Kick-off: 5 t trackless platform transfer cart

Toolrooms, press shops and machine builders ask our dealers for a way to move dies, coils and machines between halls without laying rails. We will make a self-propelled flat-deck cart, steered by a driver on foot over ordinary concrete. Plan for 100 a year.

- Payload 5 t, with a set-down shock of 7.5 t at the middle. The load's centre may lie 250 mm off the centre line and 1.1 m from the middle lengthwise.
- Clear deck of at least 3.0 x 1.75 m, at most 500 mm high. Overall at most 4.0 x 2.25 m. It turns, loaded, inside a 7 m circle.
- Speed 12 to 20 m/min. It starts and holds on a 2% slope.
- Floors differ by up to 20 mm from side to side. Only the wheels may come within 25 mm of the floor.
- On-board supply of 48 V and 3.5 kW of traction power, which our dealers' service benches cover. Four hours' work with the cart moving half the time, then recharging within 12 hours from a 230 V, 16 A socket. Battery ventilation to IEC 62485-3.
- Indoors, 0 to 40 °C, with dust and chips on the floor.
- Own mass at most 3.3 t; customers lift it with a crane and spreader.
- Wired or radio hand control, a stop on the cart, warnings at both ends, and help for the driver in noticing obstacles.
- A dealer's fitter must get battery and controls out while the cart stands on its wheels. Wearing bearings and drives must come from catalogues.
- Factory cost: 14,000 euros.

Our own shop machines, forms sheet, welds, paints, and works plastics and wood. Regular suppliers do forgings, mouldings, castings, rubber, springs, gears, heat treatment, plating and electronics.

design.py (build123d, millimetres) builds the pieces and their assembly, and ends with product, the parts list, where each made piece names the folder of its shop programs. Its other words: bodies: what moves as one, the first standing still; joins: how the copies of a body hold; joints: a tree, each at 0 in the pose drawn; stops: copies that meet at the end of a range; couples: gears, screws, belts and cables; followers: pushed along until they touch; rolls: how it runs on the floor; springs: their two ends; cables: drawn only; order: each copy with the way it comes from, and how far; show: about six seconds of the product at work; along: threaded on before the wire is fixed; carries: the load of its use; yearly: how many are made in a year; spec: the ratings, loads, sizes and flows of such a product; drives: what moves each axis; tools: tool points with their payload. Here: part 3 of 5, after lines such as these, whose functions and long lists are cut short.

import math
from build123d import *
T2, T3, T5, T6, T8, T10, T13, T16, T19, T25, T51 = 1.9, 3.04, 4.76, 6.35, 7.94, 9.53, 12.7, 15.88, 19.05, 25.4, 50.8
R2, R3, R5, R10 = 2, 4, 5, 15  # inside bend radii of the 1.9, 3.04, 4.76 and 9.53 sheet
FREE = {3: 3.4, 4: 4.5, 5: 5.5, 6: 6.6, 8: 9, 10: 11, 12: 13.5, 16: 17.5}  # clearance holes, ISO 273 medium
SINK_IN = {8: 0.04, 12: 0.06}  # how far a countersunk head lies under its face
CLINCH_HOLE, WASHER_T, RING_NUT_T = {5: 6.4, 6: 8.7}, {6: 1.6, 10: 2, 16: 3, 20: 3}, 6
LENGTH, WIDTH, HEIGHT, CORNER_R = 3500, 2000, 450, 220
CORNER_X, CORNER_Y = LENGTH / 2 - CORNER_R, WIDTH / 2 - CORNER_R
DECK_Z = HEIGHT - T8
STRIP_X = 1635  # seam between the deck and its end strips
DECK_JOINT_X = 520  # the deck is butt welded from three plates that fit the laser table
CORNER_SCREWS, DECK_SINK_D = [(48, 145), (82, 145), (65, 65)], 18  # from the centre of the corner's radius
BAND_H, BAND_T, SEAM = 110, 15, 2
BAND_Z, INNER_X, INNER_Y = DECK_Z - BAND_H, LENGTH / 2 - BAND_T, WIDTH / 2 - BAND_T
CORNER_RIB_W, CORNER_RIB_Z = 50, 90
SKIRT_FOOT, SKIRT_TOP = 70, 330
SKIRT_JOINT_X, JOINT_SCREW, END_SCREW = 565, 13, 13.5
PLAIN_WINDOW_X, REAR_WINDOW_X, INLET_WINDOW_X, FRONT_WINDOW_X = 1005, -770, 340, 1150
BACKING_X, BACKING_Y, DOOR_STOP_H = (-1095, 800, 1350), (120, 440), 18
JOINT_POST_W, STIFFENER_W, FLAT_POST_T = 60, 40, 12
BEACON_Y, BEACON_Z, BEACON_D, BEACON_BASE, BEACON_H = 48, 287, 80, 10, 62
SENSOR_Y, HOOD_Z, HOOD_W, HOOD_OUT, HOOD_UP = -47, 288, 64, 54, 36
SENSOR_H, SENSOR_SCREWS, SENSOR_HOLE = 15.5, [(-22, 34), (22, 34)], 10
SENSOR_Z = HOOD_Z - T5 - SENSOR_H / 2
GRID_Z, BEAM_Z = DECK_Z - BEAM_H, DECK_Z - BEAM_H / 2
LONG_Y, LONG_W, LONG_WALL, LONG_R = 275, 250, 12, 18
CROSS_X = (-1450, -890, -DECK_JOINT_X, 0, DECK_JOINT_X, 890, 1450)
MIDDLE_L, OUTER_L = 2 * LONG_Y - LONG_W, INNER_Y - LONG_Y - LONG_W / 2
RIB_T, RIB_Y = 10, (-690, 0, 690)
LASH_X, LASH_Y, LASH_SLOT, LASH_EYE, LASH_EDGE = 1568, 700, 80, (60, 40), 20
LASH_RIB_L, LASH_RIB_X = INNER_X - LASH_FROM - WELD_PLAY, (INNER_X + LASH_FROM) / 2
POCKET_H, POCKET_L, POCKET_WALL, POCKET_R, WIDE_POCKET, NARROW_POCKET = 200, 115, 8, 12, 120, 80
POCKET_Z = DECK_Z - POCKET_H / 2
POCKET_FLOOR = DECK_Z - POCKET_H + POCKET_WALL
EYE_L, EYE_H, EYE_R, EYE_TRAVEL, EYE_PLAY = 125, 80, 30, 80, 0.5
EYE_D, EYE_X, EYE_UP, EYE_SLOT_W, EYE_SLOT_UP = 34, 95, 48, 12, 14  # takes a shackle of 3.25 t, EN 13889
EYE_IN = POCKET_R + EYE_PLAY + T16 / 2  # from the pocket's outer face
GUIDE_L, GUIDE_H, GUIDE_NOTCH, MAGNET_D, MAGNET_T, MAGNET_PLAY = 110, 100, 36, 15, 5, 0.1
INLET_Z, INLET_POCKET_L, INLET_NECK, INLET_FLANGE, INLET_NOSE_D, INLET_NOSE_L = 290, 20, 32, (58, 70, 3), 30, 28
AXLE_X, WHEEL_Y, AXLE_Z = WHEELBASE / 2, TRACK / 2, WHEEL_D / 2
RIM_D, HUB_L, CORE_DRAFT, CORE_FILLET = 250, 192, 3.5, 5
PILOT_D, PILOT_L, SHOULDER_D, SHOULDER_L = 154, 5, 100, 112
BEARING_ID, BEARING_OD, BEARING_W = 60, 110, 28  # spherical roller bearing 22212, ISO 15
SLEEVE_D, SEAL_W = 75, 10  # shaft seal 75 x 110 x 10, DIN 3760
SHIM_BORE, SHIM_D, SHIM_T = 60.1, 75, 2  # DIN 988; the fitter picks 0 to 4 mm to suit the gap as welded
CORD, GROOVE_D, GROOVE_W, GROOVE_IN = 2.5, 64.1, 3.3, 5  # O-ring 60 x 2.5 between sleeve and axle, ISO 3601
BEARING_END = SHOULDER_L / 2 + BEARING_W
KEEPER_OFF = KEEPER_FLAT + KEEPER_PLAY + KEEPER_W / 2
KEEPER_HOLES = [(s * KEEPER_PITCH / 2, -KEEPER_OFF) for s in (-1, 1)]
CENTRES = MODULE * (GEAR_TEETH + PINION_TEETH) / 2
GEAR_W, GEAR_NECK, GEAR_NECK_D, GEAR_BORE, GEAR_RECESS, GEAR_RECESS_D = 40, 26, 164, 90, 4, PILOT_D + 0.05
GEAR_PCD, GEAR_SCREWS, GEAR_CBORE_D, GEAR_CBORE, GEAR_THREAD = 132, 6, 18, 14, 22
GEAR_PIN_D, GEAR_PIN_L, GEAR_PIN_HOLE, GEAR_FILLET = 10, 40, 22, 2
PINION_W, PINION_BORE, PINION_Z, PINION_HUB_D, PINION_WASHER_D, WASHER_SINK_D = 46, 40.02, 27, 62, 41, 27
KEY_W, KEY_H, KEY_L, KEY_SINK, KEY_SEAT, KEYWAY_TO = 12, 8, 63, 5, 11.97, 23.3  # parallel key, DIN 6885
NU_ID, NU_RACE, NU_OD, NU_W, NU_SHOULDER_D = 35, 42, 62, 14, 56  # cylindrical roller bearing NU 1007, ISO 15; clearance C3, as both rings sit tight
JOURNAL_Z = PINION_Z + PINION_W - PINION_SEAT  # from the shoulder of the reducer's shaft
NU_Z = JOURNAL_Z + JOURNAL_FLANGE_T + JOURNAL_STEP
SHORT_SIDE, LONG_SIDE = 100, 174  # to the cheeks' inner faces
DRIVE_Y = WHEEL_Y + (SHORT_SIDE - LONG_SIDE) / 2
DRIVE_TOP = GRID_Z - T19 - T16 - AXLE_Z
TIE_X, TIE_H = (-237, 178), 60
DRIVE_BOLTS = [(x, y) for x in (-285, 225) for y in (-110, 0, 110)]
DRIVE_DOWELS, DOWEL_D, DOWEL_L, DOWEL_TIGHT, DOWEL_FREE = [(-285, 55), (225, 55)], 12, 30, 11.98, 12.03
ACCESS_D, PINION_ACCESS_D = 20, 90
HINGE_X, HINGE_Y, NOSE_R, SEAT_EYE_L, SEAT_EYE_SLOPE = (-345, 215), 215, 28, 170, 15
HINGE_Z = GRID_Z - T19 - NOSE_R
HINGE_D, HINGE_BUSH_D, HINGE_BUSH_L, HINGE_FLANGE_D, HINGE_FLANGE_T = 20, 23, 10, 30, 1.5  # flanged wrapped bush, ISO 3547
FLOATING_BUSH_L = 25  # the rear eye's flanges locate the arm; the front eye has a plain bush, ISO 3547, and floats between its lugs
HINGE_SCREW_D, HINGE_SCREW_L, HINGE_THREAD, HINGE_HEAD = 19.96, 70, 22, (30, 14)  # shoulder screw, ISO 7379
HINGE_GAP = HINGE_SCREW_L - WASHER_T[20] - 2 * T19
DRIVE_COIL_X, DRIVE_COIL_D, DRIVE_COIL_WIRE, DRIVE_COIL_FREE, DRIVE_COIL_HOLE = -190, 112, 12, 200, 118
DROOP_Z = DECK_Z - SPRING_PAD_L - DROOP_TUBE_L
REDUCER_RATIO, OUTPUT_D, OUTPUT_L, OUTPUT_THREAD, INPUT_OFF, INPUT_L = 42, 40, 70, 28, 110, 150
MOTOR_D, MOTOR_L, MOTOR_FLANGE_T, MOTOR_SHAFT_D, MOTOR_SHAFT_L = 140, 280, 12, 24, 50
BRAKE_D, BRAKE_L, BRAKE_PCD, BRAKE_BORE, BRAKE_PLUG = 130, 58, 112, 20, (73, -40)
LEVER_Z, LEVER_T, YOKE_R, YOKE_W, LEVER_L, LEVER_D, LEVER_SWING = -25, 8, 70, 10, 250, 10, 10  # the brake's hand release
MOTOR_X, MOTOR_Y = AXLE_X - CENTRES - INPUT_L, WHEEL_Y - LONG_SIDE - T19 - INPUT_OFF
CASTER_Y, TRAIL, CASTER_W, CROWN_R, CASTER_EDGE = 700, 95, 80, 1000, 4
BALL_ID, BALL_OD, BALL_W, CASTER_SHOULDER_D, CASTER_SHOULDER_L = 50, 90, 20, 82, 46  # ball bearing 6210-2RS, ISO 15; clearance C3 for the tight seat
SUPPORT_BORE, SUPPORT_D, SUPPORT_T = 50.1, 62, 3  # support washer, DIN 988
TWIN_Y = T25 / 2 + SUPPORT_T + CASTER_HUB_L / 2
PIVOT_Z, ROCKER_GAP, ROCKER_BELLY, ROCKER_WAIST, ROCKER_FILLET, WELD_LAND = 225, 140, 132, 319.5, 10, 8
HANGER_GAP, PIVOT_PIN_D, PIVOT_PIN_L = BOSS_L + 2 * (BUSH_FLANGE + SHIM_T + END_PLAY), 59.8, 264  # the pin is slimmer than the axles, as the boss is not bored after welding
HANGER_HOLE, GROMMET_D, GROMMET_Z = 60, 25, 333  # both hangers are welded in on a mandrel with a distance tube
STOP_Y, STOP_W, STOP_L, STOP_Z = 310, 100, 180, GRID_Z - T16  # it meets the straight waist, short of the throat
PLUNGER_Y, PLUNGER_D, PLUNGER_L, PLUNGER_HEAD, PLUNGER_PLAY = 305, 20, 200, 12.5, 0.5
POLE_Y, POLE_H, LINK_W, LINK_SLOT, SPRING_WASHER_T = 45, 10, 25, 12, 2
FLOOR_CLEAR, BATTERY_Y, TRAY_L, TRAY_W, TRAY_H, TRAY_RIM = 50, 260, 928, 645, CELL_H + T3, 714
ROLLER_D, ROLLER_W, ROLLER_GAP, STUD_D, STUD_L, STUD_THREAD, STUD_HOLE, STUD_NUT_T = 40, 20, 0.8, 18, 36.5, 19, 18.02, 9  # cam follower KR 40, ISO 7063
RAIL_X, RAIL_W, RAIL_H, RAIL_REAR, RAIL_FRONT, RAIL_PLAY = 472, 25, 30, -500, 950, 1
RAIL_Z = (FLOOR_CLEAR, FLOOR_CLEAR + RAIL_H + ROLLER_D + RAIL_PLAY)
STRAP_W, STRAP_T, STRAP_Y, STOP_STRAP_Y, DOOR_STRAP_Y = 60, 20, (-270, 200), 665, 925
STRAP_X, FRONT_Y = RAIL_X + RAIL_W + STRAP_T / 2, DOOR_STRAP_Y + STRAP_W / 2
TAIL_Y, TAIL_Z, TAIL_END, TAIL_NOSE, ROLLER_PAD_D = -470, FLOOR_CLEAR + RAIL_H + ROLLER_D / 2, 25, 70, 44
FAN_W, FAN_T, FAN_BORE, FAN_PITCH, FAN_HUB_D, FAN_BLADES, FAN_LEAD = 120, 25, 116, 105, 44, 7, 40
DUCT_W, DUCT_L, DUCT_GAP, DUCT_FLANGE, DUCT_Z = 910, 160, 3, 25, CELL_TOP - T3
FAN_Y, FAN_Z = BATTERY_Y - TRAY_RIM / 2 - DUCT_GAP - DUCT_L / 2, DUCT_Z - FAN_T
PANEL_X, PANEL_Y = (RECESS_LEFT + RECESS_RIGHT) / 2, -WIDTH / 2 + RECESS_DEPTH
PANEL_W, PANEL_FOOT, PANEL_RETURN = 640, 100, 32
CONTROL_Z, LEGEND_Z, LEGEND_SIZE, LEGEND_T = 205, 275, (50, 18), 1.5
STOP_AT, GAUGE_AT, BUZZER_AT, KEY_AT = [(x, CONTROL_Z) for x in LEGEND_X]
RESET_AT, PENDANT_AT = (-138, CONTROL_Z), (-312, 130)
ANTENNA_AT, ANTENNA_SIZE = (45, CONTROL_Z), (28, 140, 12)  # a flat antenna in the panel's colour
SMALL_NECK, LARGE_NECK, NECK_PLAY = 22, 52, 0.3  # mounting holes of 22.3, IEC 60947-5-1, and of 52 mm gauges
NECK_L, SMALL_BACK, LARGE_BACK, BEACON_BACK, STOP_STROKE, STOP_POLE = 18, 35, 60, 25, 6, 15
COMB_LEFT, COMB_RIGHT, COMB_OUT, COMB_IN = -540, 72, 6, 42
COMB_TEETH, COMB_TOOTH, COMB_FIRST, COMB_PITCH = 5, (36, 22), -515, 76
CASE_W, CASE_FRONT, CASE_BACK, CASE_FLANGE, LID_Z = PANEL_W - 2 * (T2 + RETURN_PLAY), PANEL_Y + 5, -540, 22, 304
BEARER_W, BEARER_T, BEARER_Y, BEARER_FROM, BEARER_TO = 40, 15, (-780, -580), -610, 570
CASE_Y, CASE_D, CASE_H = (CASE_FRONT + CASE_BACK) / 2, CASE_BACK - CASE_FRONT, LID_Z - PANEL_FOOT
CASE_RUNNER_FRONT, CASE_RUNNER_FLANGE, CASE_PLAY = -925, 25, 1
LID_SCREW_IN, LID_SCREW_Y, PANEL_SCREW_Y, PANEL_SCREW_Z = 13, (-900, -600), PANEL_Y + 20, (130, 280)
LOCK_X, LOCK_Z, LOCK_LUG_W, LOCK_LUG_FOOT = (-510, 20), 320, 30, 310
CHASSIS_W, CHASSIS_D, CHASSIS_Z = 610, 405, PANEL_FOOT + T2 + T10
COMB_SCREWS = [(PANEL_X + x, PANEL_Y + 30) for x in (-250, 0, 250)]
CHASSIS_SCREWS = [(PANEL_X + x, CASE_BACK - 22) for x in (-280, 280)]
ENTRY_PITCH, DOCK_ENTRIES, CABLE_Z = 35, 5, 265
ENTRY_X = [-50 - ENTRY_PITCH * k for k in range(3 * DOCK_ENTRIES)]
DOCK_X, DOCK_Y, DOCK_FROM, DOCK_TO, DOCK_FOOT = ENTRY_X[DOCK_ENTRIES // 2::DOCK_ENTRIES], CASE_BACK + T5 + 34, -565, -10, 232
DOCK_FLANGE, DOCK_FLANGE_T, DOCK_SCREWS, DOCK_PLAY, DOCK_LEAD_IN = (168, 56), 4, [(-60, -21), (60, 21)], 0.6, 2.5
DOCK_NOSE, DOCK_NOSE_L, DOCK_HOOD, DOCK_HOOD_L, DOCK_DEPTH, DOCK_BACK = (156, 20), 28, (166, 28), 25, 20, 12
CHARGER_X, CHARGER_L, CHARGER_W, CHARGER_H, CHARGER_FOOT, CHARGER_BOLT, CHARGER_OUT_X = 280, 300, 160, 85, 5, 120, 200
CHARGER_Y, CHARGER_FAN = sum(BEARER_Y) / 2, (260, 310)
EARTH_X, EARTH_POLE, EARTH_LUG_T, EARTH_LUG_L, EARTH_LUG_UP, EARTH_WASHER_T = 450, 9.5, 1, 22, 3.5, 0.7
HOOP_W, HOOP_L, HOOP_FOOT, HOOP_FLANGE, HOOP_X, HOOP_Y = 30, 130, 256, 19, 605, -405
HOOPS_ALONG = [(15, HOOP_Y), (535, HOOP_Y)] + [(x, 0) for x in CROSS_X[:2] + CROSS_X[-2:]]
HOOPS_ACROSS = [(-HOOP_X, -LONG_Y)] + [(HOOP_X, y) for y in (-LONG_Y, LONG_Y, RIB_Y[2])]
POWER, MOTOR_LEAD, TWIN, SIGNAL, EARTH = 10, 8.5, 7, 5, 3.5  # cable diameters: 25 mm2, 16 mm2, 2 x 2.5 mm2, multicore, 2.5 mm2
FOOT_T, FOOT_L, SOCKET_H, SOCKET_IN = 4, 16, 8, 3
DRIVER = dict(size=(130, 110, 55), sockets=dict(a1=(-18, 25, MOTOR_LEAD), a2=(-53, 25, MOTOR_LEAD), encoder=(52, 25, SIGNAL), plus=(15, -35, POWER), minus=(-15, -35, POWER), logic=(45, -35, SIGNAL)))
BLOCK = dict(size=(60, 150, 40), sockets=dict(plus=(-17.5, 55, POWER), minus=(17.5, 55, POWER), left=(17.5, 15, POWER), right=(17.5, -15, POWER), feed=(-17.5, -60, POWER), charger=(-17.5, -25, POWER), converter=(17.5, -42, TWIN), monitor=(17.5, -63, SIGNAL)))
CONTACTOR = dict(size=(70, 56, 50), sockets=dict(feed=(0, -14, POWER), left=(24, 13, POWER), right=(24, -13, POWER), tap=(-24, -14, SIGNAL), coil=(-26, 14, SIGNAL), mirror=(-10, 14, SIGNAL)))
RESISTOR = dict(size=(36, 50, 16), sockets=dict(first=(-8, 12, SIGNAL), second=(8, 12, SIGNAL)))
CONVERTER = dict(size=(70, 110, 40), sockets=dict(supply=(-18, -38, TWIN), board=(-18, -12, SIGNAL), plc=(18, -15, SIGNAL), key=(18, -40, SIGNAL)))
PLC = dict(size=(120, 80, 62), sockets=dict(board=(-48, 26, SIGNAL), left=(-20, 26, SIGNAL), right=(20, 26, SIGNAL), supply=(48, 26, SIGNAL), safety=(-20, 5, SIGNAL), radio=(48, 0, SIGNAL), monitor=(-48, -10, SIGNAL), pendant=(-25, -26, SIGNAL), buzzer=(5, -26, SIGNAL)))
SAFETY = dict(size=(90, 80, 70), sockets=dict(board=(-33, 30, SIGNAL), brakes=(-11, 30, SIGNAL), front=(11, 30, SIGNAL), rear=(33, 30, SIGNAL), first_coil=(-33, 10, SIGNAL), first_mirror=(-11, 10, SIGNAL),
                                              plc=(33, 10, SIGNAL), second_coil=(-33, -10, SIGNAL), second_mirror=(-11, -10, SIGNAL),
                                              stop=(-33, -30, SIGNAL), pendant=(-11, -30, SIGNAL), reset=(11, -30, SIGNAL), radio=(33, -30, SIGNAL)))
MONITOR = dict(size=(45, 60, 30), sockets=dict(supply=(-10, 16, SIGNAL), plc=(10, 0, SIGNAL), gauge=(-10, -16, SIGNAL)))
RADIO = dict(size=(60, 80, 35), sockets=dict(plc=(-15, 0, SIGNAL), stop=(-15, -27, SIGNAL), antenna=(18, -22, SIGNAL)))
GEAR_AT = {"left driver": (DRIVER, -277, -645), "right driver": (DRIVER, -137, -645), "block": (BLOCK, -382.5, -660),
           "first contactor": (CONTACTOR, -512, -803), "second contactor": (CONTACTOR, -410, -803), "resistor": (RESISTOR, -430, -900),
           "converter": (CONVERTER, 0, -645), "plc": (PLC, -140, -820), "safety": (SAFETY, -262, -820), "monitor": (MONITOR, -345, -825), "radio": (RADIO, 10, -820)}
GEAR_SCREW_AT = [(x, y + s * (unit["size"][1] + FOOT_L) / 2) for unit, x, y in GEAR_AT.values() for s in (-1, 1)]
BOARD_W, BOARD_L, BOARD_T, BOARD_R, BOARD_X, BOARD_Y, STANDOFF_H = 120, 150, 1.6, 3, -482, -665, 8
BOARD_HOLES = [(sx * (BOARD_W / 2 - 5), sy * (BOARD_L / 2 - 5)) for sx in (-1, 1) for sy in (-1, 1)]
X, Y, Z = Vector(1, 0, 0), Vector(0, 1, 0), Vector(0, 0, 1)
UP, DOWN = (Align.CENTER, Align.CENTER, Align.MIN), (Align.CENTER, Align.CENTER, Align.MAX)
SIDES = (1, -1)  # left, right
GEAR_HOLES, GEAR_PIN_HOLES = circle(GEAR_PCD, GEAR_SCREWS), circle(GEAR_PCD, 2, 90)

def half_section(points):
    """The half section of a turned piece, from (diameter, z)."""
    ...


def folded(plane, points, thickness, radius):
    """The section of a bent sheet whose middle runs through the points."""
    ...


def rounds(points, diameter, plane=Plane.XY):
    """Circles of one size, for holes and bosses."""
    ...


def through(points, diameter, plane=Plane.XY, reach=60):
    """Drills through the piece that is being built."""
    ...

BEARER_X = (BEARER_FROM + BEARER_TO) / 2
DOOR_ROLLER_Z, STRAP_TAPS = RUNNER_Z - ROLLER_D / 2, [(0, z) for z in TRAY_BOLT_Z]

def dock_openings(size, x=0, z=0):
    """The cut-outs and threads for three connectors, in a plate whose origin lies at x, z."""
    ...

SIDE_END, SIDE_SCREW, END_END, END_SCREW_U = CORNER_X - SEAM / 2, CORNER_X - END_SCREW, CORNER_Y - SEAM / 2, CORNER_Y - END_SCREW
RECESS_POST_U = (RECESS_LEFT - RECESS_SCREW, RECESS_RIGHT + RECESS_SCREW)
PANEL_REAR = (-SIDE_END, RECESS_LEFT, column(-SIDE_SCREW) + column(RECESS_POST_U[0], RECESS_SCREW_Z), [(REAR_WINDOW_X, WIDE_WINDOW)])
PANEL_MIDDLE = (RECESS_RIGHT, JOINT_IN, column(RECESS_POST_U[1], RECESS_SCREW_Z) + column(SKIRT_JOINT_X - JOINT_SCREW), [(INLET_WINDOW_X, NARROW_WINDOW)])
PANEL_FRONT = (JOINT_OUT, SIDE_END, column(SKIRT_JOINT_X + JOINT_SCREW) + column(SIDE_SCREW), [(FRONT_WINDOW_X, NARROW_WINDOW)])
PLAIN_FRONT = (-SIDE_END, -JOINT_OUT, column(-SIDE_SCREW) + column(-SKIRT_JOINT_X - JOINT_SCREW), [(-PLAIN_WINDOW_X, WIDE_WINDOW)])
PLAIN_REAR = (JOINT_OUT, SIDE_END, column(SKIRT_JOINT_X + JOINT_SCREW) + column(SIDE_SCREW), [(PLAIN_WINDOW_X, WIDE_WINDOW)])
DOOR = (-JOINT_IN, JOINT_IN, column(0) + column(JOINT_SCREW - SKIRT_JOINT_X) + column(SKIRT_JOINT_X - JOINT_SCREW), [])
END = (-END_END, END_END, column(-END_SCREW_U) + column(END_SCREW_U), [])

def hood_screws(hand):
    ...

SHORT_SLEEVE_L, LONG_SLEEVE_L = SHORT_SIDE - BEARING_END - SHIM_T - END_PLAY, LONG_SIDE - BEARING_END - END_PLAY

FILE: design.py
def make_fan_impeller():
    with BuildPart() as impeller:
        with PolarLocations((FAN_HUB_D + FAN_BORE) / 4 - 4, FAN_BLADES):
            with Locations((0, 0, FAN_T / 2 + 1)):
                Box((FAN_BORE - FAN_HUB_D) / 2, 26, 1.5, rotation=(35, 0, 0))
        revolve(half_section([(12.1, 4), (FAN_HUB_D, 4), (FAN_HUB_D, FAN_T - 2), (0, FAN_T - 2), (0, 16.1), (16.1, 16.1), (16.1, 9.9), (12.1, 9.9)]), Axis.Z)
    return impeller.part


# ---------------------------------------------------------------- control box

def in_case(points):
    """Places in plan, from the middle of the control box."""
    return [(x - PANEL_X, y - CASE_Y) for x, y in points]


LID_SCREWS = [(PANEL_X + s * (CASE_W / 2 - LID_SCREW_IN), y) for s in SIDES for y in LID_SCREW_Y]


def make_case_body():
    wall, top, rim = (CASE_W - T2) / 2, CASE_H - T2 / 2, CASE_W / 2 - CASE_FLANGE
    with BuildPart() as case:
        extrude(folded(Plane.XZ, [(-rim, top), (-wall, top), (-wall, T2 / 2), (wall, T2 / 2), (wall, top), (rim, top)], T2, R2), amount=CASE_D / 2, both=True)
        through(in_case(LID_SCREWS), CLINCH_HOLE[5], Plane.XY.offset(CASE_H))
        through(in_case(COMB_SCREWS + CHASSIS_SCREWS), FREE[5])
        through([(PANEL_SCREW_Y - CASE_Y, z - PANEL_FOOT) for z in PANEL_SCREW_Z], CLINCH_HOLE[5], Plane.YZ, CASE_W)
    return case.part


def make_case_back():
    with BuildPart() as back:
        with BuildSketch():
            with Locations((0, CASE_H / 2)):
                RectangleRounded(CASE_W, CASE_H, R2 + T2)
        extrude(amount=T5)
        dock_openings(DOCK_NOSE, PANEL_X, PANEL_FOOT)
    return back.part


def make_case_lid():
    with BuildPart() as lid:
        with BuildSketch():
            with Locations((0, T5 / 2)):
                RectangleRounded(CASE_W, CASE_D + T5, 4)
        extrude(amount=T2)
        through(in_case(LID_SCREWS), FREE[5])
    return lid.part


def dock_half(size, low, high, entries, way):
    """A flange on z = 0, and a body through it with a row of cable entries at the height entries."""
    with BuildSketch() as flange:
        RectangleRounded(*DOCK_FLANGE, 4)
    with BuildSketch(Plane.XY.offset(low)) as body:
        RectangleRounded(*size, 3)
    extrude(flange.sketch, amount=DOCK_FLANGE_T)
    extrude(body.sketch, amount=high - low)
    extrude(rounds([(x - DOCK_X[0], 0) for x in ENTRY_X[:DOCK_ENTRIES]], POWER + 1, Plane.XY.offset(entries)), amount=way * SOCKET_IN, mode=Mode.SUBTRACT)
    through([(x, -z) for x, z in DOCK_SCREWS], FREE[5])


def make_case_plug():
    with BuildPart() as plug:
        dock_half(DOCK_NOSE, -DOCK_BACK, DOCK_NOSE_L, -DOCK_BACK, 1)
        chamfer(plug.edges().group_by(Axis.Z)[-1], DOCK_LEAD_IN)
    return plug.part


def make_dock_socket():
    # Its contacts float by 2 mm in the hood
    with BuildPart() as dock:
        dock_half(DOCK_HOOD, -DOCK_HOOD_L, DOCK_BACK, DOCK_BACK, -1)
        with BuildSketch(Plane.XY.offset(-DOCK_HOOD_L)):
            RectangleRounded(DOCK_NOSE[0] + DOCK_PLAY, DOCK_NOSE[1] + DOCK_PLAY, 3)
        extrude(amount=DOCK_DEPTH, mode=Mode.SUBTRACT)
        chamfer(dock.faces().sort_by(Axis.Z)[0].inner_wires()[0].edges(), DOCK_LEAD_IN)
    return dock.part


def make_control_panel():
    """Its face lies on y = 0, and z counts from the floor."""
    side = (PANEL_W - T2) / 2
    with BuildPart() as panel:
        extrude(folded(Plane.XY.offset(PANEL_FOOT), [(-side, PANEL_RETURN), (-side, T2 / 2), (side, T2 / 2), (side, PANEL_RETURN)], T2, R2), amount=SKIRT_TOP - PANEL_FOOT, dir=Z)
        through([(x - PANEL_X, z) for x, z in (STOP_AT, GAUGE_AT)], LARGE_NECK + NECK_PLAY, Plane.XZ)
        through([(x - PANEL_X, z) for x, z in (BUZZER_AT, RESET_AT, KEY_AT, PENDANT_AT, ANTENNA_AT)], SMALL_NECK + NECK_PLAY, Plane.XZ)
        through([(x - PANEL_X, LOCK_Z) for x in LOCK_X], FREE[6], Plane.XZ)
        through([(PANEL_SCREW_Y - PANEL_Y, z) for z in PANEL_SCREW_Z], FREE[5], Plane.YZ, PANEL_W)
    return panel.part


def make_legend_plate():
    with BuildPart() as legend:
        with BuildSketch():
            RectangleRounded(*LEGEND_SIZE, 3)
        extrude(amount=LEGEND_T)
    return legend.part


def make_panel_strip():
    """The red strip under the panel, whose teeth take the loops of the pendant's cable; y counts from the panel's face."""
    width, reach = COMB_TOOTH
    with BuildPart() as strip:
        with BuildSketch() as sketch:
            with Locations(((COMB_LEFT + COMB_RIGHT) / 2 - PANEL_X, (COMB_IN - COMB_OUT) / 2)):
                Rectangle(COMB_RIGHT - COMB_LEFT, COMB_IN + COMB_OUT)
            with Locations(*[(COMB_FIRST + k * COMB_PITCH - PANEL_X, -COMB_OUT) for k in range(COMB_TEETH)]):
                Rectangle(width, 2 * reach)
            fillet(sketch.vertices(), 3)
        extrude(amount=T5)
        through([(x - PANEL_X, y - PANEL_Y) for x, y in COMB_SCREWS], FREE[5])
    return strip.part


BOARD_POSTS = [(BOARD_X + x, BOARD_Y + y) for x, y in BOARD_HOLES]
CHASSIS_TAPS = {5: in_case(COMB_SCREWS + CHASSIS_SCREWS), 4: in_case(GEAR_SCREW_AT), 3: in_case(BOARD_POSTS)}


def make_mounting_plate():
    with BuildPart() as plate:
        with BuildSketch():
            RectangleRounded(CHASSIS_W, CHASSIS_D, 6)
        extrude(amount=T10)
        for size, taps in CHASSIS_TAPS.items():
            through(taps, size)
    return plate.part


def make_output_board():
    with BuildPart() as board:
        with BuildSketch():
            RectangleRounded(BOARD_W, BOARD_L, BOARD_R)
        extrude(amount=BOARD_T)
        through(BOARD_HOLES, 3.2)
    return board.part


def switchgear(size, sockets, fins=False):
    """A cased unit on two screwed feet, with keyed sockets on top."""
    width, length, height = size
    with BuildPart() as unit:
        with BuildSketch():
            RectangleRounded(width, length, 4)
        extrude(amount=height)
        chamfer(unit.edges().group_by(Axis.Z)[-1], 1.5)
        if fins:
            with Locations(*[(0, s * length / 2, FOOT_T + 8) for s in SIDES]):
                with GridLocations(10, 0, width // 10 - 2, 1):
                    Box(5, 10, height, align=UP, mode=Mode.SUBTRACT)
        with BuildSketch():
            RectangleRounded(width - 10, length + 2 * FOOT_L, 3)
        extrude(amount=FOOT_T)
        through([(0, s * (length + FOOT_L) / 2) for s in SIDES], FREE[4], reach=FOOT_T)
        for x, y, cable in sockets.values():
            with Locations((x, y, height)):
                Box(cable + 6, cable + 8, SOCKET_H, align=UP)
            extrude(rounds([(x, y)], cable + 1, Plane.XY.offset(height + SOCKET_H)), amount=-SOCKET_IN, mode=Mode.SUBTRACT)
    return unit.part


def make_motor_controller():
    return switchgear(**DRIVER, fins=True)


def make_distribution_block():
    return switchgear(**BLOCK)


def make_main_contactor():
    return switchgear(**CONTACTOR)


def make_precharge_resistor():
    return switchgear(**RESISTOR)


def make_converter():
    return switchgear(**CONVERTER, fins=True)

def make_programmable_controller():
    return switchgear(**PLC)


def make_safety_relay():
    return switchgear(**SAFETY)


def make_battery_monitor():
    return switchgear(**MONITOR)


def make_radio_receiver():
    return switchgear(**RADIO)


CHARGER_BOLTS = [(sx * CHARGER_BOLT, y - CHARGER_Y) for sx in SIDES for y in BEARER_Y]
CHARGER_TOP = GRID_Z - BEARER_T


def make_charger():
    """It hangs from its foot plate on z = 0, fins down."""
    with BuildPart() as charger:
        with BuildSketch():
            RectangleRounded(CHARGER_L, BEARER_Y[1] - BEARER_Y[0] + 30, 6)
        extrude(amount=-CHARGER_FOOT)
        Box(CHARGER_L, CHARGER_W, CHARGER_H, align=DOWN)
        with Locations((0, 0, -CHARGER_H)):
            with GridLocations(0, 14, 1, 11):
                Box(CHARGER_L, 3, 18, align=DOWN)
        for s, x, z, lead in ((1, CHARGER_OUT_X, CABLE_Z, POWER), (1, *CHARGER_FAN, SIGNAL), (-1, INLET_WINDOW_X, INLET_Z, POWER)):
            mouth = Plane.XZ.offset(-s * (CHARGER_W / 2 + SOCKET_H))
            extrude(rounds([(x - CHARGER_X, z - CHARGER_TOP)], lead + 12, mouth), amount=s * SOCKET_H)
            extrude(rounds([(x - CHARGER_X, z - CHARGER_TOP)], lead + 1, mouth), amount=s * SOCKET_IN, mode=Mode.SUBTRACT)
        through(CHARGER_BOLTS, FREE[8])
    return charger.part


# ---------------------------------------------------------------- controls and signals: the panel's face lies on z = 0

def fitting(front, neck, back, cable=SIGNAL):
    """A round device: its front as (diameter, z) from the rim inward, a threaded neck, and a socket at its back."""
    tail = [(0, SOCKET_IN - back), (cable + 1, SOCKET_IN - back), (cable + 1, -back), (neck - 3, -back), (neck - 3, -NECK_L), (neck, -NECK_L), (neck, 0)]
    with BuildPart() as device:
        revolve(half_section(tail + front), Axis.Z)
    return device.part


def make_stop_switch():
    with BuildPart() as switch:
        add(fitting([(60, 0), (60, 1), (58, 2), (0, 2)], LARGE_NECK, LARGE_BACK))
        revolve(half_section([(0, 2), (14.2, 2), (14.2, -6), (22, -6), (22, -10 - STOP_STROKE), (0, -10 - STOP_STROKE)]), Axis.Z, mode=Mode.SUBTRACT)
        extrude(rounds([(s * STOP_POLE, 0) for s in SIDES], POWER + 1, Plane.XY.offset(-LARGE_BACK)), amount=SOCKET_IN, mode=Mode.SUBTRACT)
    return switch.part


def make_stop_knob():
    with BuildPart() as knob:
        revolve(half_section([(0, -10), (21.8, -10), (21.8, -6), (14, -6), (14, 9), (30, 9), (30, 24), (50, 28), (50, 40), (0, 42)]), Axis.Z)
        fillet(knob.edges().filter_by(GeomType.CIRCLE).sort_by(Axis.Z)[-1], 6)
    return knob.part


def make_battery_gauge():
    return fitting([(64, 0), (64, 4), (60, 7), (50, 7), (48, 4), (0, 4)], LARGE_NECK, SMALL_BACK)


def make_buzzer_lamp():
    return fitting([(44, 0), (44, 11), (38, 15), (0, 16)], SMALL_NECK, SMALL_BACK)


def make_reset_button():
    return fitting([(34, 0), (34, 6), (32, 8), (27, 8), (27, 6), (24, 6), (24, 10), (0, 10)], SMALL_NECK, SMALL_BACK)


def make_key_switch():
    with BuildPart() as switch:
        add(fitting([(32, 0), (32, 7), (28, 10), (0, 10)], SMALL_NECK, SMALL_BACK))
        with Locations((0, 0, -10)):
            Cylinder(6.05, 20, align=UP, mode=Mode.SUBTRACT)
        with BuildSketch(Plane.XY.offset(-8)):
            Circle(9)
            with Locations((-2, -2)):
                Rectangle(12, 12, align=Align.MIN, mode=Mode.INTERSECT)
        extrude(amount=4.2, mode=Mode.SUBTRACT)
    return switch.part


def make_key():
    """The key in its barrel; the barrel's lug ends a quarter turn."""
    with BuildPart() as key:
        with Locations((0, 0, -9.9)):
            Cylinder(6, 20, align=UP)
        with Locations((0, 4.2, -7.9)):
            Box(4, 8.4, 4, align=UP)
        with BuildSketch(Plane.YZ):
            with Locations((0, 14)):
                Rectangle(8, 10)
            with Locations((0, 28)):
                RectangleRounded(22, 22, 7)
            with Locations((0, 33)):
                Circle(2.5, mode=Mode.SUBTRACT)
        extrude(amount=1.25, both=True)
    return key.part


def make_pendant_socket():
    with BuildPart() as socket:
        add(fitting([(42, 0), (42, 3), (34, 3), (34, 7), (40, 7), (40, 20), (36, 22), (0, 22)], SMALL_NECK, SMALL_BACK, 2 * TWIN))
    return socket.part


def make_mains_inlet():
    """For a twist-lock coupler of 32 diameter without a lid; the pocket's walls keep its flange from turning."""
    width, length, high = INLET_FLANGE
    with BuildPart() as inlet:
        add(fitting([(INLET_NECK, high), (INLET_NOSE_D, high), (INLET_NOSE_D, high + INLET_NOSE_L), (INLET_NOSE_D - 5, high + INLET_NOSE_L), (INLET_NOSE_D - 5, 8), (0, 8)], INLET_NECK, SMALL_BACK, POWER))
        with BuildSketch():
            RectangleRounded(width, length, 4)
        extrude(amount=high)
        extrude(rounds([(EARTH_POLE, 0)], EARTH + 1, Plane.XY.offset(-SMALL_BACK)), amount=SOCKET_IN, mode=Mode.SUBTRACT)
    return inlet.part


LENS_BEAD = [(BEACON_D - 8 + more, BEACON_BASE + z) for more, z in ((0, 0), (0, 3), (1.4, 3), (0, 6))]  # the lens snaps over it


def make_beacon_base():
    return fitting([(BEACON_D, 0), (BEACON_D, BEACON_BASE), *LENS_BEAD, (0, LENS_BEAD[-1][1])], SMALL_NECK, BEACON_BACK)


def make_beacon_lens():
    with BuildPart() as lens:
        revolve(half_section([*reversed(LENS_BEAD), (BEACON_D, BEACON_BASE), (BEACON_D - 2, BEACON_H), (0, BEACON_H), (0, BEACON_H - 3), (BEACON_D - 8, BEACON_H - 3)]), Axis.Z)
        fillet(lens.edges().filter_by(GeomType.CIRCLE).sort_by(Axis.Z)[-1], 4)
    return lens.part


def make_obstacle_sensor():
    """It hangs under the hood's roof and looks along -y; its cable gland reaches through the skirt."""
    with BuildPart() as sensor:
        with BuildSketch(Plane.XY.offset(-T5)):
            with Locations((0, -HOOD_OUT / 2)):
                RectangleRounded(HOOD_W - 2, HOOD_OUT - 2, 3)
        extrude(amount=-SENSOR_H)
        middle = SENSOR_Z - HOOD_Z
        extrude(rounds([(s * 12, middle) for s in SIDES], 12, Plane.XZ.offset(HOOD_OUT - 1)), amount=-1.5, mode=Mode.SUBTRACT)
        extrude(rounds([(0, middle)], SENSOR_HOLE - 1, Plane.XZ.offset(2)), amount=-12 - SOCKET_IN)
        extrude(rounds([(0, middle)], SIGNAL + 1, Plane.XZ.offset(-10)), amount=-SOCKET_IN, mode=Mode.SUBTRACT)
        through([(x, -y) for x, y in SENSOR_SCREWS], FREE[4])
    return sensor.part


def make_antenna():
    width, length, height = ANTENNA_SIZE
    with BuildPart() as antenna:
        with BuildSketch():
            SlotOverall(length, width, rotation=90)
        extrude(amount=height)
        fillet(antenna.edges().group_by(Axis.Z)[-1], height / 2)
        add(fitting([(0, 0)], SMALL_NECK, BEACON_BACK))
    return antenna.part


# ---------------------------------------------------------------- standard parts

def hexagon(flats, plane=Plane.XY):
    with BuildSketch(plane) as sketch:
        RegularPolygon(flats / 2, 6, major_radius=False)
    return sketch.sketch


def socket_screw(d, length, head, key):
    """A screw with a hexagon socket; head is its outline as (diameter, z) from the shank up."""
    top = head[-1][1]
    with BuildPart() as screw:
        revolve(half_section([(0, -length), (d - 0.12 * d, -length), (d, 0.06 * d - length), *head, (0, top)]), Axis.Z)
        extrude(hexagon(key, Plane.XY.offset(top)), amount=-0.45 * d, mode=Mode.SUBTRACT)
    return screw.part


def make_cap_screw(d, length):
    across, key = {3: (5.5, 2.5), 4: (7, 3), 6: (10, 5), 8: (13, 6), 10: (16, 8), 12: (18, 10), 16: (24, 14)}[d]
    return socket_screw(d, length, [(d, 0), (across, 0), (across, 0.9 * d), (across - 0.18 * d, d)], key)


def make_button_screw(d, length):
    across, key = {4: (7.6, 2.5), 5: (9.5, 3), 6: (10.5, 4), 10: (17.5, 6)}[d]
    return socket_screw(d, length, [(d, 0), (across, 0), (across, 0.08 * d), (0.9 * across, 0.22 * d), (0.72 * across, 0.42 * d), (0.48 * across, 0.55 * d)], key)


def make_countersunk_screw(d, length):
    return socket_screw(d, length, [(d, -0.62 * d), (2.24 * d, 0)], {8: 5, 12: 8}[d])


def make_hex_bolt(d, length):
    flats, high = {8: (13, 5.3), 10: (16, 6.4), 12: (18, 7.5), 16: (24, 10), 20: (30, PLUNGER_HEAD)}[d]
    with BuildPart() as bolt:
        extrude(hexagon(flats), amount=high)
        revolve(half_section([(0, 0), (2 * flats, 0), (2 * flats, high - flats / 3.5), (flats, high), (0, high)]), Axis.Z, mode=Mode.INTERSECT)
        revolve(half_section([(0, -length), (d - 1.2, -length), (d, 0.6 - length), (d, 0), (0, 0)]), Axis.Z)
    return bolt.part


def ring(bore, outer, height):
    with BuildPart() as part:
        Cylinder(outer / 2, height, align=UP)
        Hole(bore / 2)
    return part.part


def make_washer(d):
    return ring(*{6: (6.4, 12), 10: (10.5, 20), 16: (17, 30), 20: (21, 37)}[d], WASHER_T[d])


def make_shim_ring():
    return ring(SHIM_BORE, SHIM_D, SHIM_T)


def make_support_washer():
    return ring(SUPPORT_BORE, SUPPORT_D, SUPPORT_T)


def make_eye_magnet():
    with BuildPart() as magnet:
        Cylinder(MAGNET_D / 2, MAGNET_T, align=UP)
    return magnet.part


def hex_nut(d, flats, high, collar=0):
    """A nut on z = 0, with a collar for its nylon ring if it locks itself."""
    corner = flats / math.sqrt(3) - flats / 2
    with BuildPart() as nut:
        extrude(hexagon(flats), amount=high)
        revolve(half_section([(0, 0), (flats, 0), (flats + 2 * corner, 0.8 * corner), (flats + 2 * corner, high - 0.8 * corner), (flats, high), (0, high)]), Axis.Z, mode=Mode.INTERSECT)
        if collar:
            revolve(half_section([(0, high), (0.94 * flats, high), (0.8 * flats, high + collar), (0, high + collar)]), Axis.Z)
        through([(0, 0)], d)
    return nut.part


def make_plunger_nut():
    return hex_nut(PLUNGER_D, 30, 18, collar=6)


def make_hinge_nut():
    return hex_nut(16, 24, 14.8, collar=4.8)


def make_hinge_screw():
    (across, high), end = HINGE_HEAD, -HINGE_SCREW_L
    return socket_screw(16, HINGE_SCREW_L + HINGE_THREAD, [(16, end), (HINGE_SCREW_D - 1, end), (HINGE_SCREW_D, end + 0.5), (HINGE_SCREW_D, 0), (across, 0), (across, high - 1), (across - 2, high)], 10)


def make_hinge_bush():
    """The underside of its flange lies on z = 0."""
    outer = HINGE_BUSH_D + 0.04
    with BuildPart() as bush:
        revolve(half_section([(HINGE_D + 0.04, -HINGE_BUSH_L), (outer - 1, -HINGE_BUSH_L), (outer, 1 - HINGE_BUSH_L), (outer, 0), (HINGE_FLANGE_D, 0), (HINGE_FLANGE_D, HINGE_FLANGE_T),
                              (HINGE_D + 2, HINGE_FLANGE_T), (HINGE_D + 0.04, HINGE_FLANGE_T - 1)]), Axis.Z)
    return bush.part


def make_floating_bush():
    outer, end = HINGE_BUSH_D + 0.04, FLOATING_BUSH_L / 2
    half = [(HINGE_D + 0.04, end), (outer - 1, end), (outer, end - 1)]
    with BuildPart() as bush:
        revolve(half_section(half + [(d, -z) for d, z in reversed(half)]), Axis.Z)
    return bush.part


def make_roller_nut():
    return hex_nut(STUD_D, 27, STUD_NUT_T)


def make_pole_washer():
    return ring(8.4, 18, SPRING_WASHER_T)


def make_earth_washer():
    return ring(6.4, 11, EARTH_WASHER_T)


def make_earth_lug():
    with BuildPart() as lug:
        with BuildSketch():
            with Locations((0, 6)):
                SlotOverall(23, 11, rotation=90)
        extrude(amount=EARTH_LUG_T)
        extrude(rounds([(0, EARTH_LUG_UP)], 6.5, Plane.XZ.offset(-EARTH_LUG_L - SOCKET_IN)), amount=13)
        extrude(rounds([(0, EARTH_LUG_UP)], EARTH + 0.5, Plane.XZ.offset(-EARTH_LUG_L)), amount=-SOCKET_IN, mode=Mode.SUBTRACT)
        through([(0, 0)], 6.4)
    return lug.part


def make_ring_nut(neck):
    with BuildPart() as nut:
        with BuildSketch():
            RegularPolygon(neck / 2 + 3.5, 8, major_radius=False, rotation=22.5)
        extrude(amount=RING_NUT_T)
        Hole(neck / 2)
    return nut.part


def make_clinch_nut(d):
    outer, high = {5: (8.7, 2), 6: (11, 4)}[d]
    with BuildPart() as nut:
        revolve(half_section([(d, -0.9), (CLINCH_HOLE[d], -0.9), (CLINCH_HOLE[d], 0), (outer, 0), (outer, high), (d, high)]), Axis.Z)
    return nut.part


def make_dowel():
    with BuildPart() as dowel:
        Cylinder(DOWEL_D / 2, DOWEL_L, align=UP)
        chamfer(dowel.edges().filter_by(GeomType.CIRCLE), 1.2)
    return dowel.part


def make_spring_pin():
    with BuildPart() as pin:
        Cylinder(GEAR_PIN_D / 2, GEAR_PIN_L, align=UP)
        chamfer(pin.edges().filter_by(GeomType.CIRCLE), 1)
        Hole(GEAR_PIN_D / 2 - 2)
    return pin.part


def make_parallel_key():
    with BuildPart() as key:
        with BuildSketch():
            SlotOverall(KEY_L, KEY_W)
        extrude(amount=KEY_H)
    return key.part


def make_bearing_inner_ring():
    """With its two rows of rollers."""
    w = BEARING_W / 2
    with BuildPart() as inner:
        revolve(half_section([(BEARING_ID + 2, -w), (73, -w), (73, 2 - w), (94, 2 - w), (98, -1), (98, 1), (94, w - 2), (73, w - 2), (73, w), (BEARING_ID + 2, w), (BEARING_ID, w - 1), (BEARING_ID, 1 - w)]), Axis.Z)
    return inner.part


def make_bearing_outer_ring():
    w = BEARING_W / 2
    with BuildPart() as outer:
        revolve(half_section([(BEARING_OD - 2, -w), (BEARING_OD, 1 - w), (BEARING_OD, w - 1), (BEARING_OD - 2, w), (94.2, w), (94.2, w - 2), (98.2, 1), (98.2, -1), (94.2, 2 - w), (94.2, -w)]), Axis.Z)
    return outer.part


def make_caster_inner_ring():
    """With its balls and both seals."""
    w = BALL_W / 2
    half = [(BALL_ID, w - 1), (BALL_ID + 2, w), (62, w), (62, w - 1), (78, w - 1), (82, 1)]
    with BuildPart() as inner:
        revolve(half_section(half + [(d, -z) for d, z in reversed(half)]), Axis.Z)
    return inner.part


def make_caster_outer_ring():
    w = BALL_W / 2
    half = [(BALL_OD, w - 1), (BALL_OD - 2, w), (78.2, w), (78.2, w - 1), (82.2, 1)]
    with BuildPart() as outer:
        revolve(half_section(half + [(d, -z) for d, z in reversed(half)]), Axis.Z)
    return outer.part


def make_pinion_inner_ring():
    with BuildPart() as inner:
        revolve(half_section([(NU_ID + 1.2, 0), (NU_RACE - 1, 0), (NU_RACE, 1), (NU_RACE, NU_W - 1), (NU_RACE - 1, NU_W), (NU_ID + 1.2, NU_W), (NU_ID, NU_W - 0.6), (NU_ID, 0.6)]), Axis.Z)
    return inner.part


def make_pinion_outer_ring():
    """With its rollers, between two ribs."""
    with BuildPart() as outer:
        revolve(half_section([(52, 0), (NU_OD - 2, 0), (NU_OD, 1), (NU_OD, NU_W - 1), (NU_OD - 2, NU_W), (52, NU_W), (52, NU_W - 3), (NU_RACE + 0.06, NU_W - 3), (NU_RACE + 0.06, 3), (52, 3)]), Axis.Z)
    return outer.part


def make_shaft_seal():
    with BuildPart() as seal:
        revolve(half_section([(BEARING_OD, 0), (BEARING_OD, SEAL_W), (SLEEVE_D + 3, SEAL_W), (SLEEVE_D, 4), (SLEEVE_D, 2), (SLEEVE_D + 7, 2), (SLEEVE_D + 8, SEAL_W - 2), (BEARING_OD - 5, SEAL_W - 2), (BEARING_OD - 5, 0)]), Axis.Z)
    return seal.part


def make_axle_o_ring():
    with BuildPart() as o_ring:
        Torus((BEARING_ID + CORD) / 2, CORD / 2)
    return o_ring.part


def make_grease_nipple():
    with BuildPart() as nipple:
        extrude(hexagon(9), amount=3)
        revolve(half_section([(0, -6), (8, -6), (8, 1), (4.5, 4), (4.5, 6), (6.5, 7), (6.5, 8.5), (4, 10), (0, 10)]), Axis.Z)
    return nipple.part


def make_grommet():
    with BuildPart() as grommet:
        revolve(half_section([(17, -3), (32, -3), (32, 0), (GROMMET_D, 0), (GROMMET_D, T19), (GROMMET_D + 2, T19), (GROMMET_D - 2, T19 + 3), (17, T19 + 3)]), Axis.Z)
    return grommet.part


def make_blanking_plug():
    with BuildPart() as plug:
        revolve(half_section([(0, 1.2), (ACCESS_D + 4, 1.2), (ACCESS_D + 4, 0), (ACCESS_D, 0), (ACCESS_D, -T2), (ACCESS_D + 1.2, -T2), (ACCESS_D - 2, -6), (ACCESS_D - 4, -6), (ACCESS_D - 4, 0), (0, 0)]), Axis.Z)
    return plug.part


def make_standoff():
    with BuildPart() as standoff:
        extrude(hexagon(5.5), amount=STANDOFF_H)
        Cylinder(1.5, 6, align=DOWN)
        with Locations((0, 0, STANDOFF_H)):
            Cylinder(1.5, 6, align=DOWN, mode=Mode.SUBTRACT)
    return standoff.part


# ---------------------------------------------------------------- where every copy stands

def at(x, y, z, up=Z, right=X):
    """A place whose z points up and whose x points right."""
    return Plane((x, y, z), x_dir=right, z_dir=up).location


def each(frames, points, z=0, up=Z):
    """A pattern of fasteners in each of the frames."""
    return [frame * at(x, y, z, up) for frame in frames for x, y in points]


def facing_out(frame, points, y=0, up=-Y):
    """Places on an upright face."""
    return [frame * at(u, y, z, up) for u, z in points]


ORIGIN = Location()
PANEL_SIDE, PLAIN_SIDE = at(0, -WIDTH / 2, 0), at(0, WIDTH / 2, 0, right=-X)
FRONT_END, REAR_END = at(LENGTH / 2, 0, 0, right=Y), at(-LENGTH / 2, 0, 0, right=-Y)
ENDS = ((FRONT_END, 1), (REAR_END, -1))
CORNERS = [(sx, sy) for sx in SIDES for sy in SIDES]
SKIRTS = {"Rear panel skirt": (PANEL_SIDE, PANEL_REAR), "Middle panel skirt": (PANEL_SIDE, PANEL_MIDDLE), "Front panel skirt": (PANEL_SIDE, PANEL_FRONT), "Front plain skirt": (PLAIN_SIDE, PLAIN_FRONT),
          "Rear plain skirt": (PLAIN_SIDE, PLAIN_REAR), "Battery door": (PLAIN_SIDE, DOOR), "Front skirt": (FRONT_END, END), "Rear skirt": (REAR_END, END)}
WIDE_POCKETS, NARROW_POCKETS, INLET_POCKETS = [(PLAIN_WINDOW_X, 1), (-PLAIN_WINDOW_X, 1), (REAR_WINDOW_X, -1)], [(FRONT_WINDOW_X, -1)], [(INLET_WINDOW_X, -1)]
POCKET_KINDS = (("Wide", WIDE_POCKETS, POCKET_L), ("Narrow", NARROW_POCKETS, POCKET_L), ("Inlet", INLET_POCKETS, INLET_POCKET_L))
OUTER_BEAMS = [(x, s) for s in SIDES for x in (*CROSS_X, AXLE_X)]
SHORT_RIBS, LONG_RIBS = ([(s * (CROSS_X[k] + CROSS_X[k + 1]) / 2, y) for s in SIDES for y in RIB_Y] for k in (4, 3))
EYE_POCKETS = [(x, s, WIDE_POCKET) for x, s in WIDE_POCKETS] + [(x, s, NARROW_POCKET) for x, s in NARROW_POCKETS]
EYES = [at(x + s * (width / 2 - EYE_IN), s * (INNER_Y - POCKET_L), POCKET_FLOOR, s * X, s * Y) for x, s, width in EYE_POCKETS]
JOINT_POSTS = [(-SKIRT_JOINT_X, 1), (SKIRT_JOINT_X, 1), (SKIRT_JOINT_X, -1)]
BESIDE_JOINT = SKIRT_JOINT_X + (JOINT_POST_W + T16) / 2
BACKING_POSTS = ([(PLAIN_SIDE if s > 0 else PANEL_SIDE, -s * x) for x, s in [(math.copysign(BESIDE_JOINT, x), s) for x, s in JOINT_POSTS] + [(x, s) for s in SIDES for x in BACKING_X]]
                 + [(frame, s * y) for frame, _ in ENDS for s in SIDES for y in BACKING_Y])

WHEELS = [at(AXLE_X, s * WHEEL_Y, AXLE_Z, s * Y) for s in SIDES]
GEARS = [wheel * at(0, 0, -HUB_L / 2, -Z) for wheel in WHEELS]
REDUCERS = [wheel * Pos(-CENTRES, 0, -LONG_SIDE - T19) for wheel in WHEELS]
MOTORS = [at(MOTOR_X, s * MOTOR_Y, AXLE_Z, X, Y) for s in SIDES]
BRAKES = [motor * Pos(0, 0, -MOTOR_L) for motor in MOTORS]
ENCODERS = [brake * Pos(0, 0, -BRAKE_L) for brake in BRAKES]
SEATS = [at(AXLE_X, s * DRIVE_Y, GRID_Z - T19) for s in SIDES]
HINGES = [at(AXLE_X + x, s * HINGE_Y, HINGE_Z, s * X, s * Y) for s in SIDES for x in HINGE_X]
HINGE_SCREWS = [at(AXLE_X + x + way * (HINGE_GAP / 2 + T19), s * HINGE_Y, HINGE_Z, way * X, Y) for s in SIDES for x, way in zip(HINGE_X, (-1, 1))]
DRIVE_COILS = [at(AXLE_X + DRIVE_COIL_X, s * WHEEL_Y, 0) for s in SIDES]
LEVERS = [brake * at(0, 0, LEVER_Z, right=s * X) for brake, s in zip(BRAKES, SIDES)]
SWIVELS = [at(-AXLE_X, s * CASTER_Y, 0) for s in SIDES]
TWINS = [swivel * at(-TRAIL, s * TWIN_Y, AXLE_Z, s * Y) for swivel in SWIVELS for s in SIDES]
PLUNGERS = [at(-AXLE_X, s * PLUNGER_Y, 0) for s in SIDES]
LONG_PINS = [at(AXLE_X, s * (WHEEL_Y + SHORT_SIDE + T19), AXLE_Z, s * Y, -Z) for s in SIDES] + [at(-AXLE_X + HANGER_GAP / 2 + T19, 0, PIVOT_Z, X, -Z)]
TRAY, TRAY_WALL, TRAY_FACE, FAN = at(0, BATTERY_Y, 0), BATTERY_Y + TRAY_W / 2 + T6, FRONT_Y + T8, at(0, FAN_Y, FAN_Z)
TAIL_ROLLERS = [at(s * (TRAY_L / 2 + T6), TAIL_Y, TAIL_Z, s * X, Y) for s in SIDES]
DOOR_ROLLERS = [at(s * (RAIL_X + RAIL_W), DOOR_STRAP_Y, DOOR_ROLLER_Z, -s * X, Y) for s in SIDES]
PANEL_FACE, BACK_FACE, DOCK_FACE = at(0, PANEL_Y, 0), at(0, CASE_BACK + T5, 0), at(0, DOCK_Y, 0)
INLET = at(INLET_WINDOW_X, INLET_POCKET_L - INNER_Y, INLET_Z, -Y)
HOODS = [frame * Pos(hand * SENSOR_Y, 0, HOOD_Z) for frame, hand in ENDS]
BEACONS = [frame * at(hand * BEACON_Y, 0, BEACON_Z, -Y) for frame, hand in ENDS]
STOP, GAUGE, BUZZER, RESET, KEY, PENDANT, ANTENNA = facing_out(PANEL_FACE, (STOP_AT, GAUGE_AT, BUZZER_AT, RESET_AT, KEY_AT, PENDANT_AT, ANTENNA_AT))
EARTH_POINT = at(EARTH_X, BEARER_Y[0], GRID_Z - BEARER_T, -Z)
BOARD_Z = CHASSIS_Z + STANDOFF_H


def behind(devices, wall):
    return [device * at(0, 0, -wall, -Z) for device in devices]


def on_edge(posts):
    return [frame * at(u, T3, 0, X, Y) for frame, u in posts]


def on_plate(*names):
    return [at(*GEAR_AT[name][1:], CHASSIS_Z) for name in names]


PLACES = {
    "Middle deck": [at(0, 0, DECK_Z)],
    "Outer deck": [at(s * (DECK_JOINT_X + STRIP_X) / 2, 0, DECK_Z, right=s * X) for s in SIDES],
    "Deck strip": [at(s * (STRIP_X + LENGTH / 2) / 2, 0, DECK_Z, right=s * X) for s in SIDES],
    "Long beam": [at(0, s * LONG_Y, BEAM_Z) for s in SIDES],
    "Middle cross beam": [at(x, 0, BEAM_Z) for x in CROSS_X],
    "Outer cross beam": [at(x, s * (INNER_Y - OUTER_L / 2), BEAM_Z, right=s * X) for x, s in OUTER_BEAMS],
    "Short rib": [at(x, y, BEAM_Z) for x, y in SHORT_RIBS],
    "Long rib": [at(x, y, BEAM_Z, -Y) for x, y in LONG_RIBS],
    "Lashing rib": [at(sx * LASH_RIB_X, sy * LASH_Y, BEAM_Z, -sx * Y, sx * X) for sx, sy in CORNERS],
    "Side band": [at(0, s * (WIDTH - BAND_T) / 2, DECK_Z - BAND_H / 2) for s in SIDES],
    "End band": [at(s * (LENGTH - BAND_T) / 2, 0, DECK_Z - BAND_H / 2, right=Y) for s in SIDES],
    **{f"{kind} pocket": [at(x, s * (INNER_Y - length / 2), POCKET_Z, right=s * X) for x, s in spots] for kind, spots, length in POCKET_KINDS},
    **{f"{kind} back": [at(x, s * (INNER_Y - length), POCKET_Z, -s * Y, s * X) for x, s in spots] for kind, spots, length in POCKET_KINDS},
    "Eye guide": [eye * Pos(0, 0, -(T16 + T8) / 2 - EYE_PLAY) for eye in EYES],
    "Lifting eye": EYES,
    "Eye screw": each(EYES, [(EYE_X, EYE_SLOT_UP)], EYE_IN),
    "Eye magnet": [eye * at(0, EYE_H / 2, 0, -X, Y) for eye in EYES],
    "Wheel seat": [seat * at(0, 0, T19 / 2, s * Z) for seat, s in zip(SEATS, SIDES)],
    "Seat eye": HINGES,
    "Hinge bush": [eye * at(0, 0, s * T25 / 2, s * Z) for eye in HINGES[::2] for s in SIDES],
    "Floating bush": HINGES[1::2],
    "Hinge lug": [eye * Pos(0, 0, s * (HINGE_GAP + T19) / 2) for eye in HINGES for s in SIDES],
    "Hinge screw": HINGE_SCREWS,
    **{name: [screw * at(0, 0, z - HINGE_SCREW_L, -Z) for screw in HINGE_SCREWS] for name, z in (("Hinge washer", WASHER_T[20]), ("Hinge nut", 0))},
    **{name: [coil * at(0, 0, z, up) for coil in DRIVE_COILS] for name, z, up in (("Spring pad", DECK_Z, -Z), ("Drive spring", GRID_Z - T19, Z), ("Droop tube", DROOP_Z, Z), ("Droop washer", DROOP_Z, -Z), ("Droop bolt", DROOP_Z - T10, -Z))},
    "Pivot hanger": [at(-AXLE_X + s * (HANGER_GAP + T19) / 2, 0, PIVOT_Z, X, Y) for s in SIDES],
    "Rocker stop": [at(-AXLE_X, s * STOP_Y, STOP_Z) for s in SIDES],
    "Bearer": [at(BEARER_X, y, GRID_Z - BEARER_T / 2) for y in BEARER_Y],
    "Cable hoop": [at(x, y, HOOP_FOOT, right=Y) for x, y in HOOPS_ALONG] + [at(x, y, HOOP_FOOT) for x, y in HOOPS_ACROSS],
    "Case runner": [at(PANEL_X + s * (CASE_W / 2 + CASE_PLAY), (CASE_BACK + CASE_RUNNER_FRONT) / 2, 0, right=s * X) for s in SIDES],
    "Panel lug": [at(x, PANEL_Y + T2, 0) for x in LOCK_X],
    "Dock plate": [at(0, DOCK_Y, 0, -Y)],
    "Fan bracket": [at(0, FAN_Y, DUCT_Z)],
    "Duct back": [at(0, FAN_Y - DUCT_L / 2, DUCT_Z, -Y)],
    **{name: [at(s * STRAP_X, y, 0) for s in SIDES for y in stations] for name, stations in (("Rail strap", STRAP_Y), ("Stop strap", [STOP_STRAP_Y]), ("Door strap", [DOOR_STRAP_Y]))},
    "Battery rail": [at(s * (RAIL_X + RAIL_W / 2), RAIL_REAR, z + RAIL_H / 2, -s * Z, Y) for s in SIDES for z in RAIL_Z],

    "End post": on_edge([(frame, s * u) for frame, u in ((PLAIN_SIDE, SIDE_SCREW), (PANEL_SIDE, SIDE_SCREW), (FRONT_END, END_SCREW_U), (REAR_END, END_SCREW_U)) for s in SIDES]),
    "Joint post": [at(x, s * (WIDTH / 2 - T3), 0, right=-s * X) for x, s in JOINT_POSTS],
    "Recess post": on_edge([(PANEL_SIDE, u) for u in RECESS_POST_U]),
    "Backing post": on_edge(BACKING_POSTS),
    "Door stop": [PLAIN_SIDE * Pos(0, T3 + 1.5 * FLAT_POST_T, GRID_Z - DOOR_STOP_H / 2)],
    "Door stiffener": [PLAIN_SIDE * Pos(0, T3, 0)],
    **{name: [frame] for name, (frame, _) in SKIRTS.items()},
    "Skirt screw": [place for frame, sizes in SKIRTS.values() for place in facing_out(frame, sizes[2])],
    **{name: [at(sx * CORNER_X, sy * CORNER_Y, z, sx * sy * Z, sx * X) for sx, sy in CORNERS] for name, z in (("Corner cover", (DECK_Z + SKIRT_FOOT) / 2), ("Corner plate", DECK_Z - T10 / 2), ("Corner rib", CORNER_RIB_Z))},
    "Deck screw": [at(sx * (CORNER_X + x), sy * (CORNER_Y + y), HEIGHT - SINK_IN[8]) for sx, sy in CORNERS for x, y in CORNER_SCREWS],
    "Sensor hood": HOODS,
    "Obstacle sensor": HOODS,
    "Sensor screw": each(HOODS, [(x, -y) for x, y in SENSOR_SCREWS], -T5 - SENSOR_H, -Z),
    "Hood screw": [place for frame, hand in ENDS for place in facing_out(frame, hood_screws(hand), -T5)],
    "Hood clinch nut": [place for frame, hand in ENDS for place in facing_out(frame, hood_screws(hand), T3, Y)],
    "Beacon base": BEACONS,
    "Beacon lens": BEACONS,
    "Wheel core": WHEELS,
    "Tread": WHEELS,
    **{name: [wheel * Pos(0, 0, s * (SHOULDER_L + BEARING_W) / 2) for wheel in WHEELS for s in SIDES] for name in ("Bearing inner ring", "Bearing outer ring")},
    "Bearing spacer": WHEELS,
    "Shaft seal": [wheel * at(0, 0, s * (HUB_L / 2 - SEAL_W), s * Z) for wheel in WHEELS for s in SIDES],
    "Short sleeve": [wheel * Pos(0, 0, BEARING_END) for wheel in WHEELS],
    "Long sleeve": [wheel * at(0, 0, -BEARING_END, -Z) for wheel in WHEELS],
    "Axle O-ring": [wheel * Pos(0, 0, s * (BEARING_END + length - GROOVE_IN - GROOVE_W / 2)) for wheel in WHEELS for s, length in zip(SIDES, (SHORT_SLEEVE_L, LONG_SLEEVE_L))],
    "Shim ring": [wheel * Pos(0, 0, BEARING_END + SHORT_SLEEVE_L) for wheel in WHEELS] + [at(-AXLE_X + s * (HANGER_GAP / 2 - SHIM_T), 0, PIVOT_Z, s * X, Y) for s in SIDES],
    "Long axle": LONG_PINS[:2],
    "Pivot pin": LONG_PINS[2:],
    "Keeper plate": [pin * Pos(KEEPER_OFF, 0, 0) for pin in LONG_PINS],
    "Keeper bolt": each(LONG_PINS, [(KEEPER_OFF, y) for y, _ in KEEPER_HOLES], T8),
    "Wheel gear": GEARS,
    "Gear screw": each(GEARS, GEAR_HOLES, GEAR_NECK + GEAR_W - GEAR_CBORE),
    "Spring pin": each(GEARS, GEAR_PIN_HOLES, -GEAR_PIN_L / 2),
    "Pinion": [pinion * Pos(0, 0, PINION_Z) for pinion in REDUCERS],
    "Parallel key": [pinion * at(OUTPUT_D / 2 - KEY_SINK, 0, OUTPUT_L / 2, X, Z) for pinion in REDUCERS],
    **{name: [pinion * Pos(0, 0, z) for pinion in REDUCERS] for name, z in (("Pinion journal", JOURNAL_Z), ("Pinion inner ring", NU_Z), ("Pinion outer ring", NU_Z), ("Pinion washer", NU_Z + NU_W),
                                                                           ("Pinion bolt", NU_Z + NU_W + T10 - SINK_IN[12]))},
    "Bearing plate": [at(AXLE_X - CENTRES, s * (WHEEL_Y - LONG_SIDE - T19 + NU_Z), AXLE_Z, -s * Y, s * X) for s in SIDES],
    "Inner cheek": [at(AXLE_X, s * (WHEEL_Y - LONG_SIDE - T19 / 2), AXLE_Z, -Y) for s in SIDES],
    "Outer cheek": [at(AXLE_X, s * (WHEEL_Y + SHORT_SIDE + T19 / 2), AXLE_Z, -Y) for s in SIDES],
    "Drive tie": [at(AXLE_X + x, s * DRIVE_Y, AXLE_Z + DRIVE_TOP - TIE_H / 2, s * X, s * Y) for s in SIDES for x in TIE_X],
    "Drive top": [seat * at(0, 0, -T16 / 2, s * Z) for seat, s in zip(SEATS, SIDES)],
    "Drive washer": each(SEATS, DRIVE_BOLTS, -T16, -Z),
    "Drive bolt": each(SEATS, DRIVE_BOLTS, -T16 - WASHER_T[16], -Z),
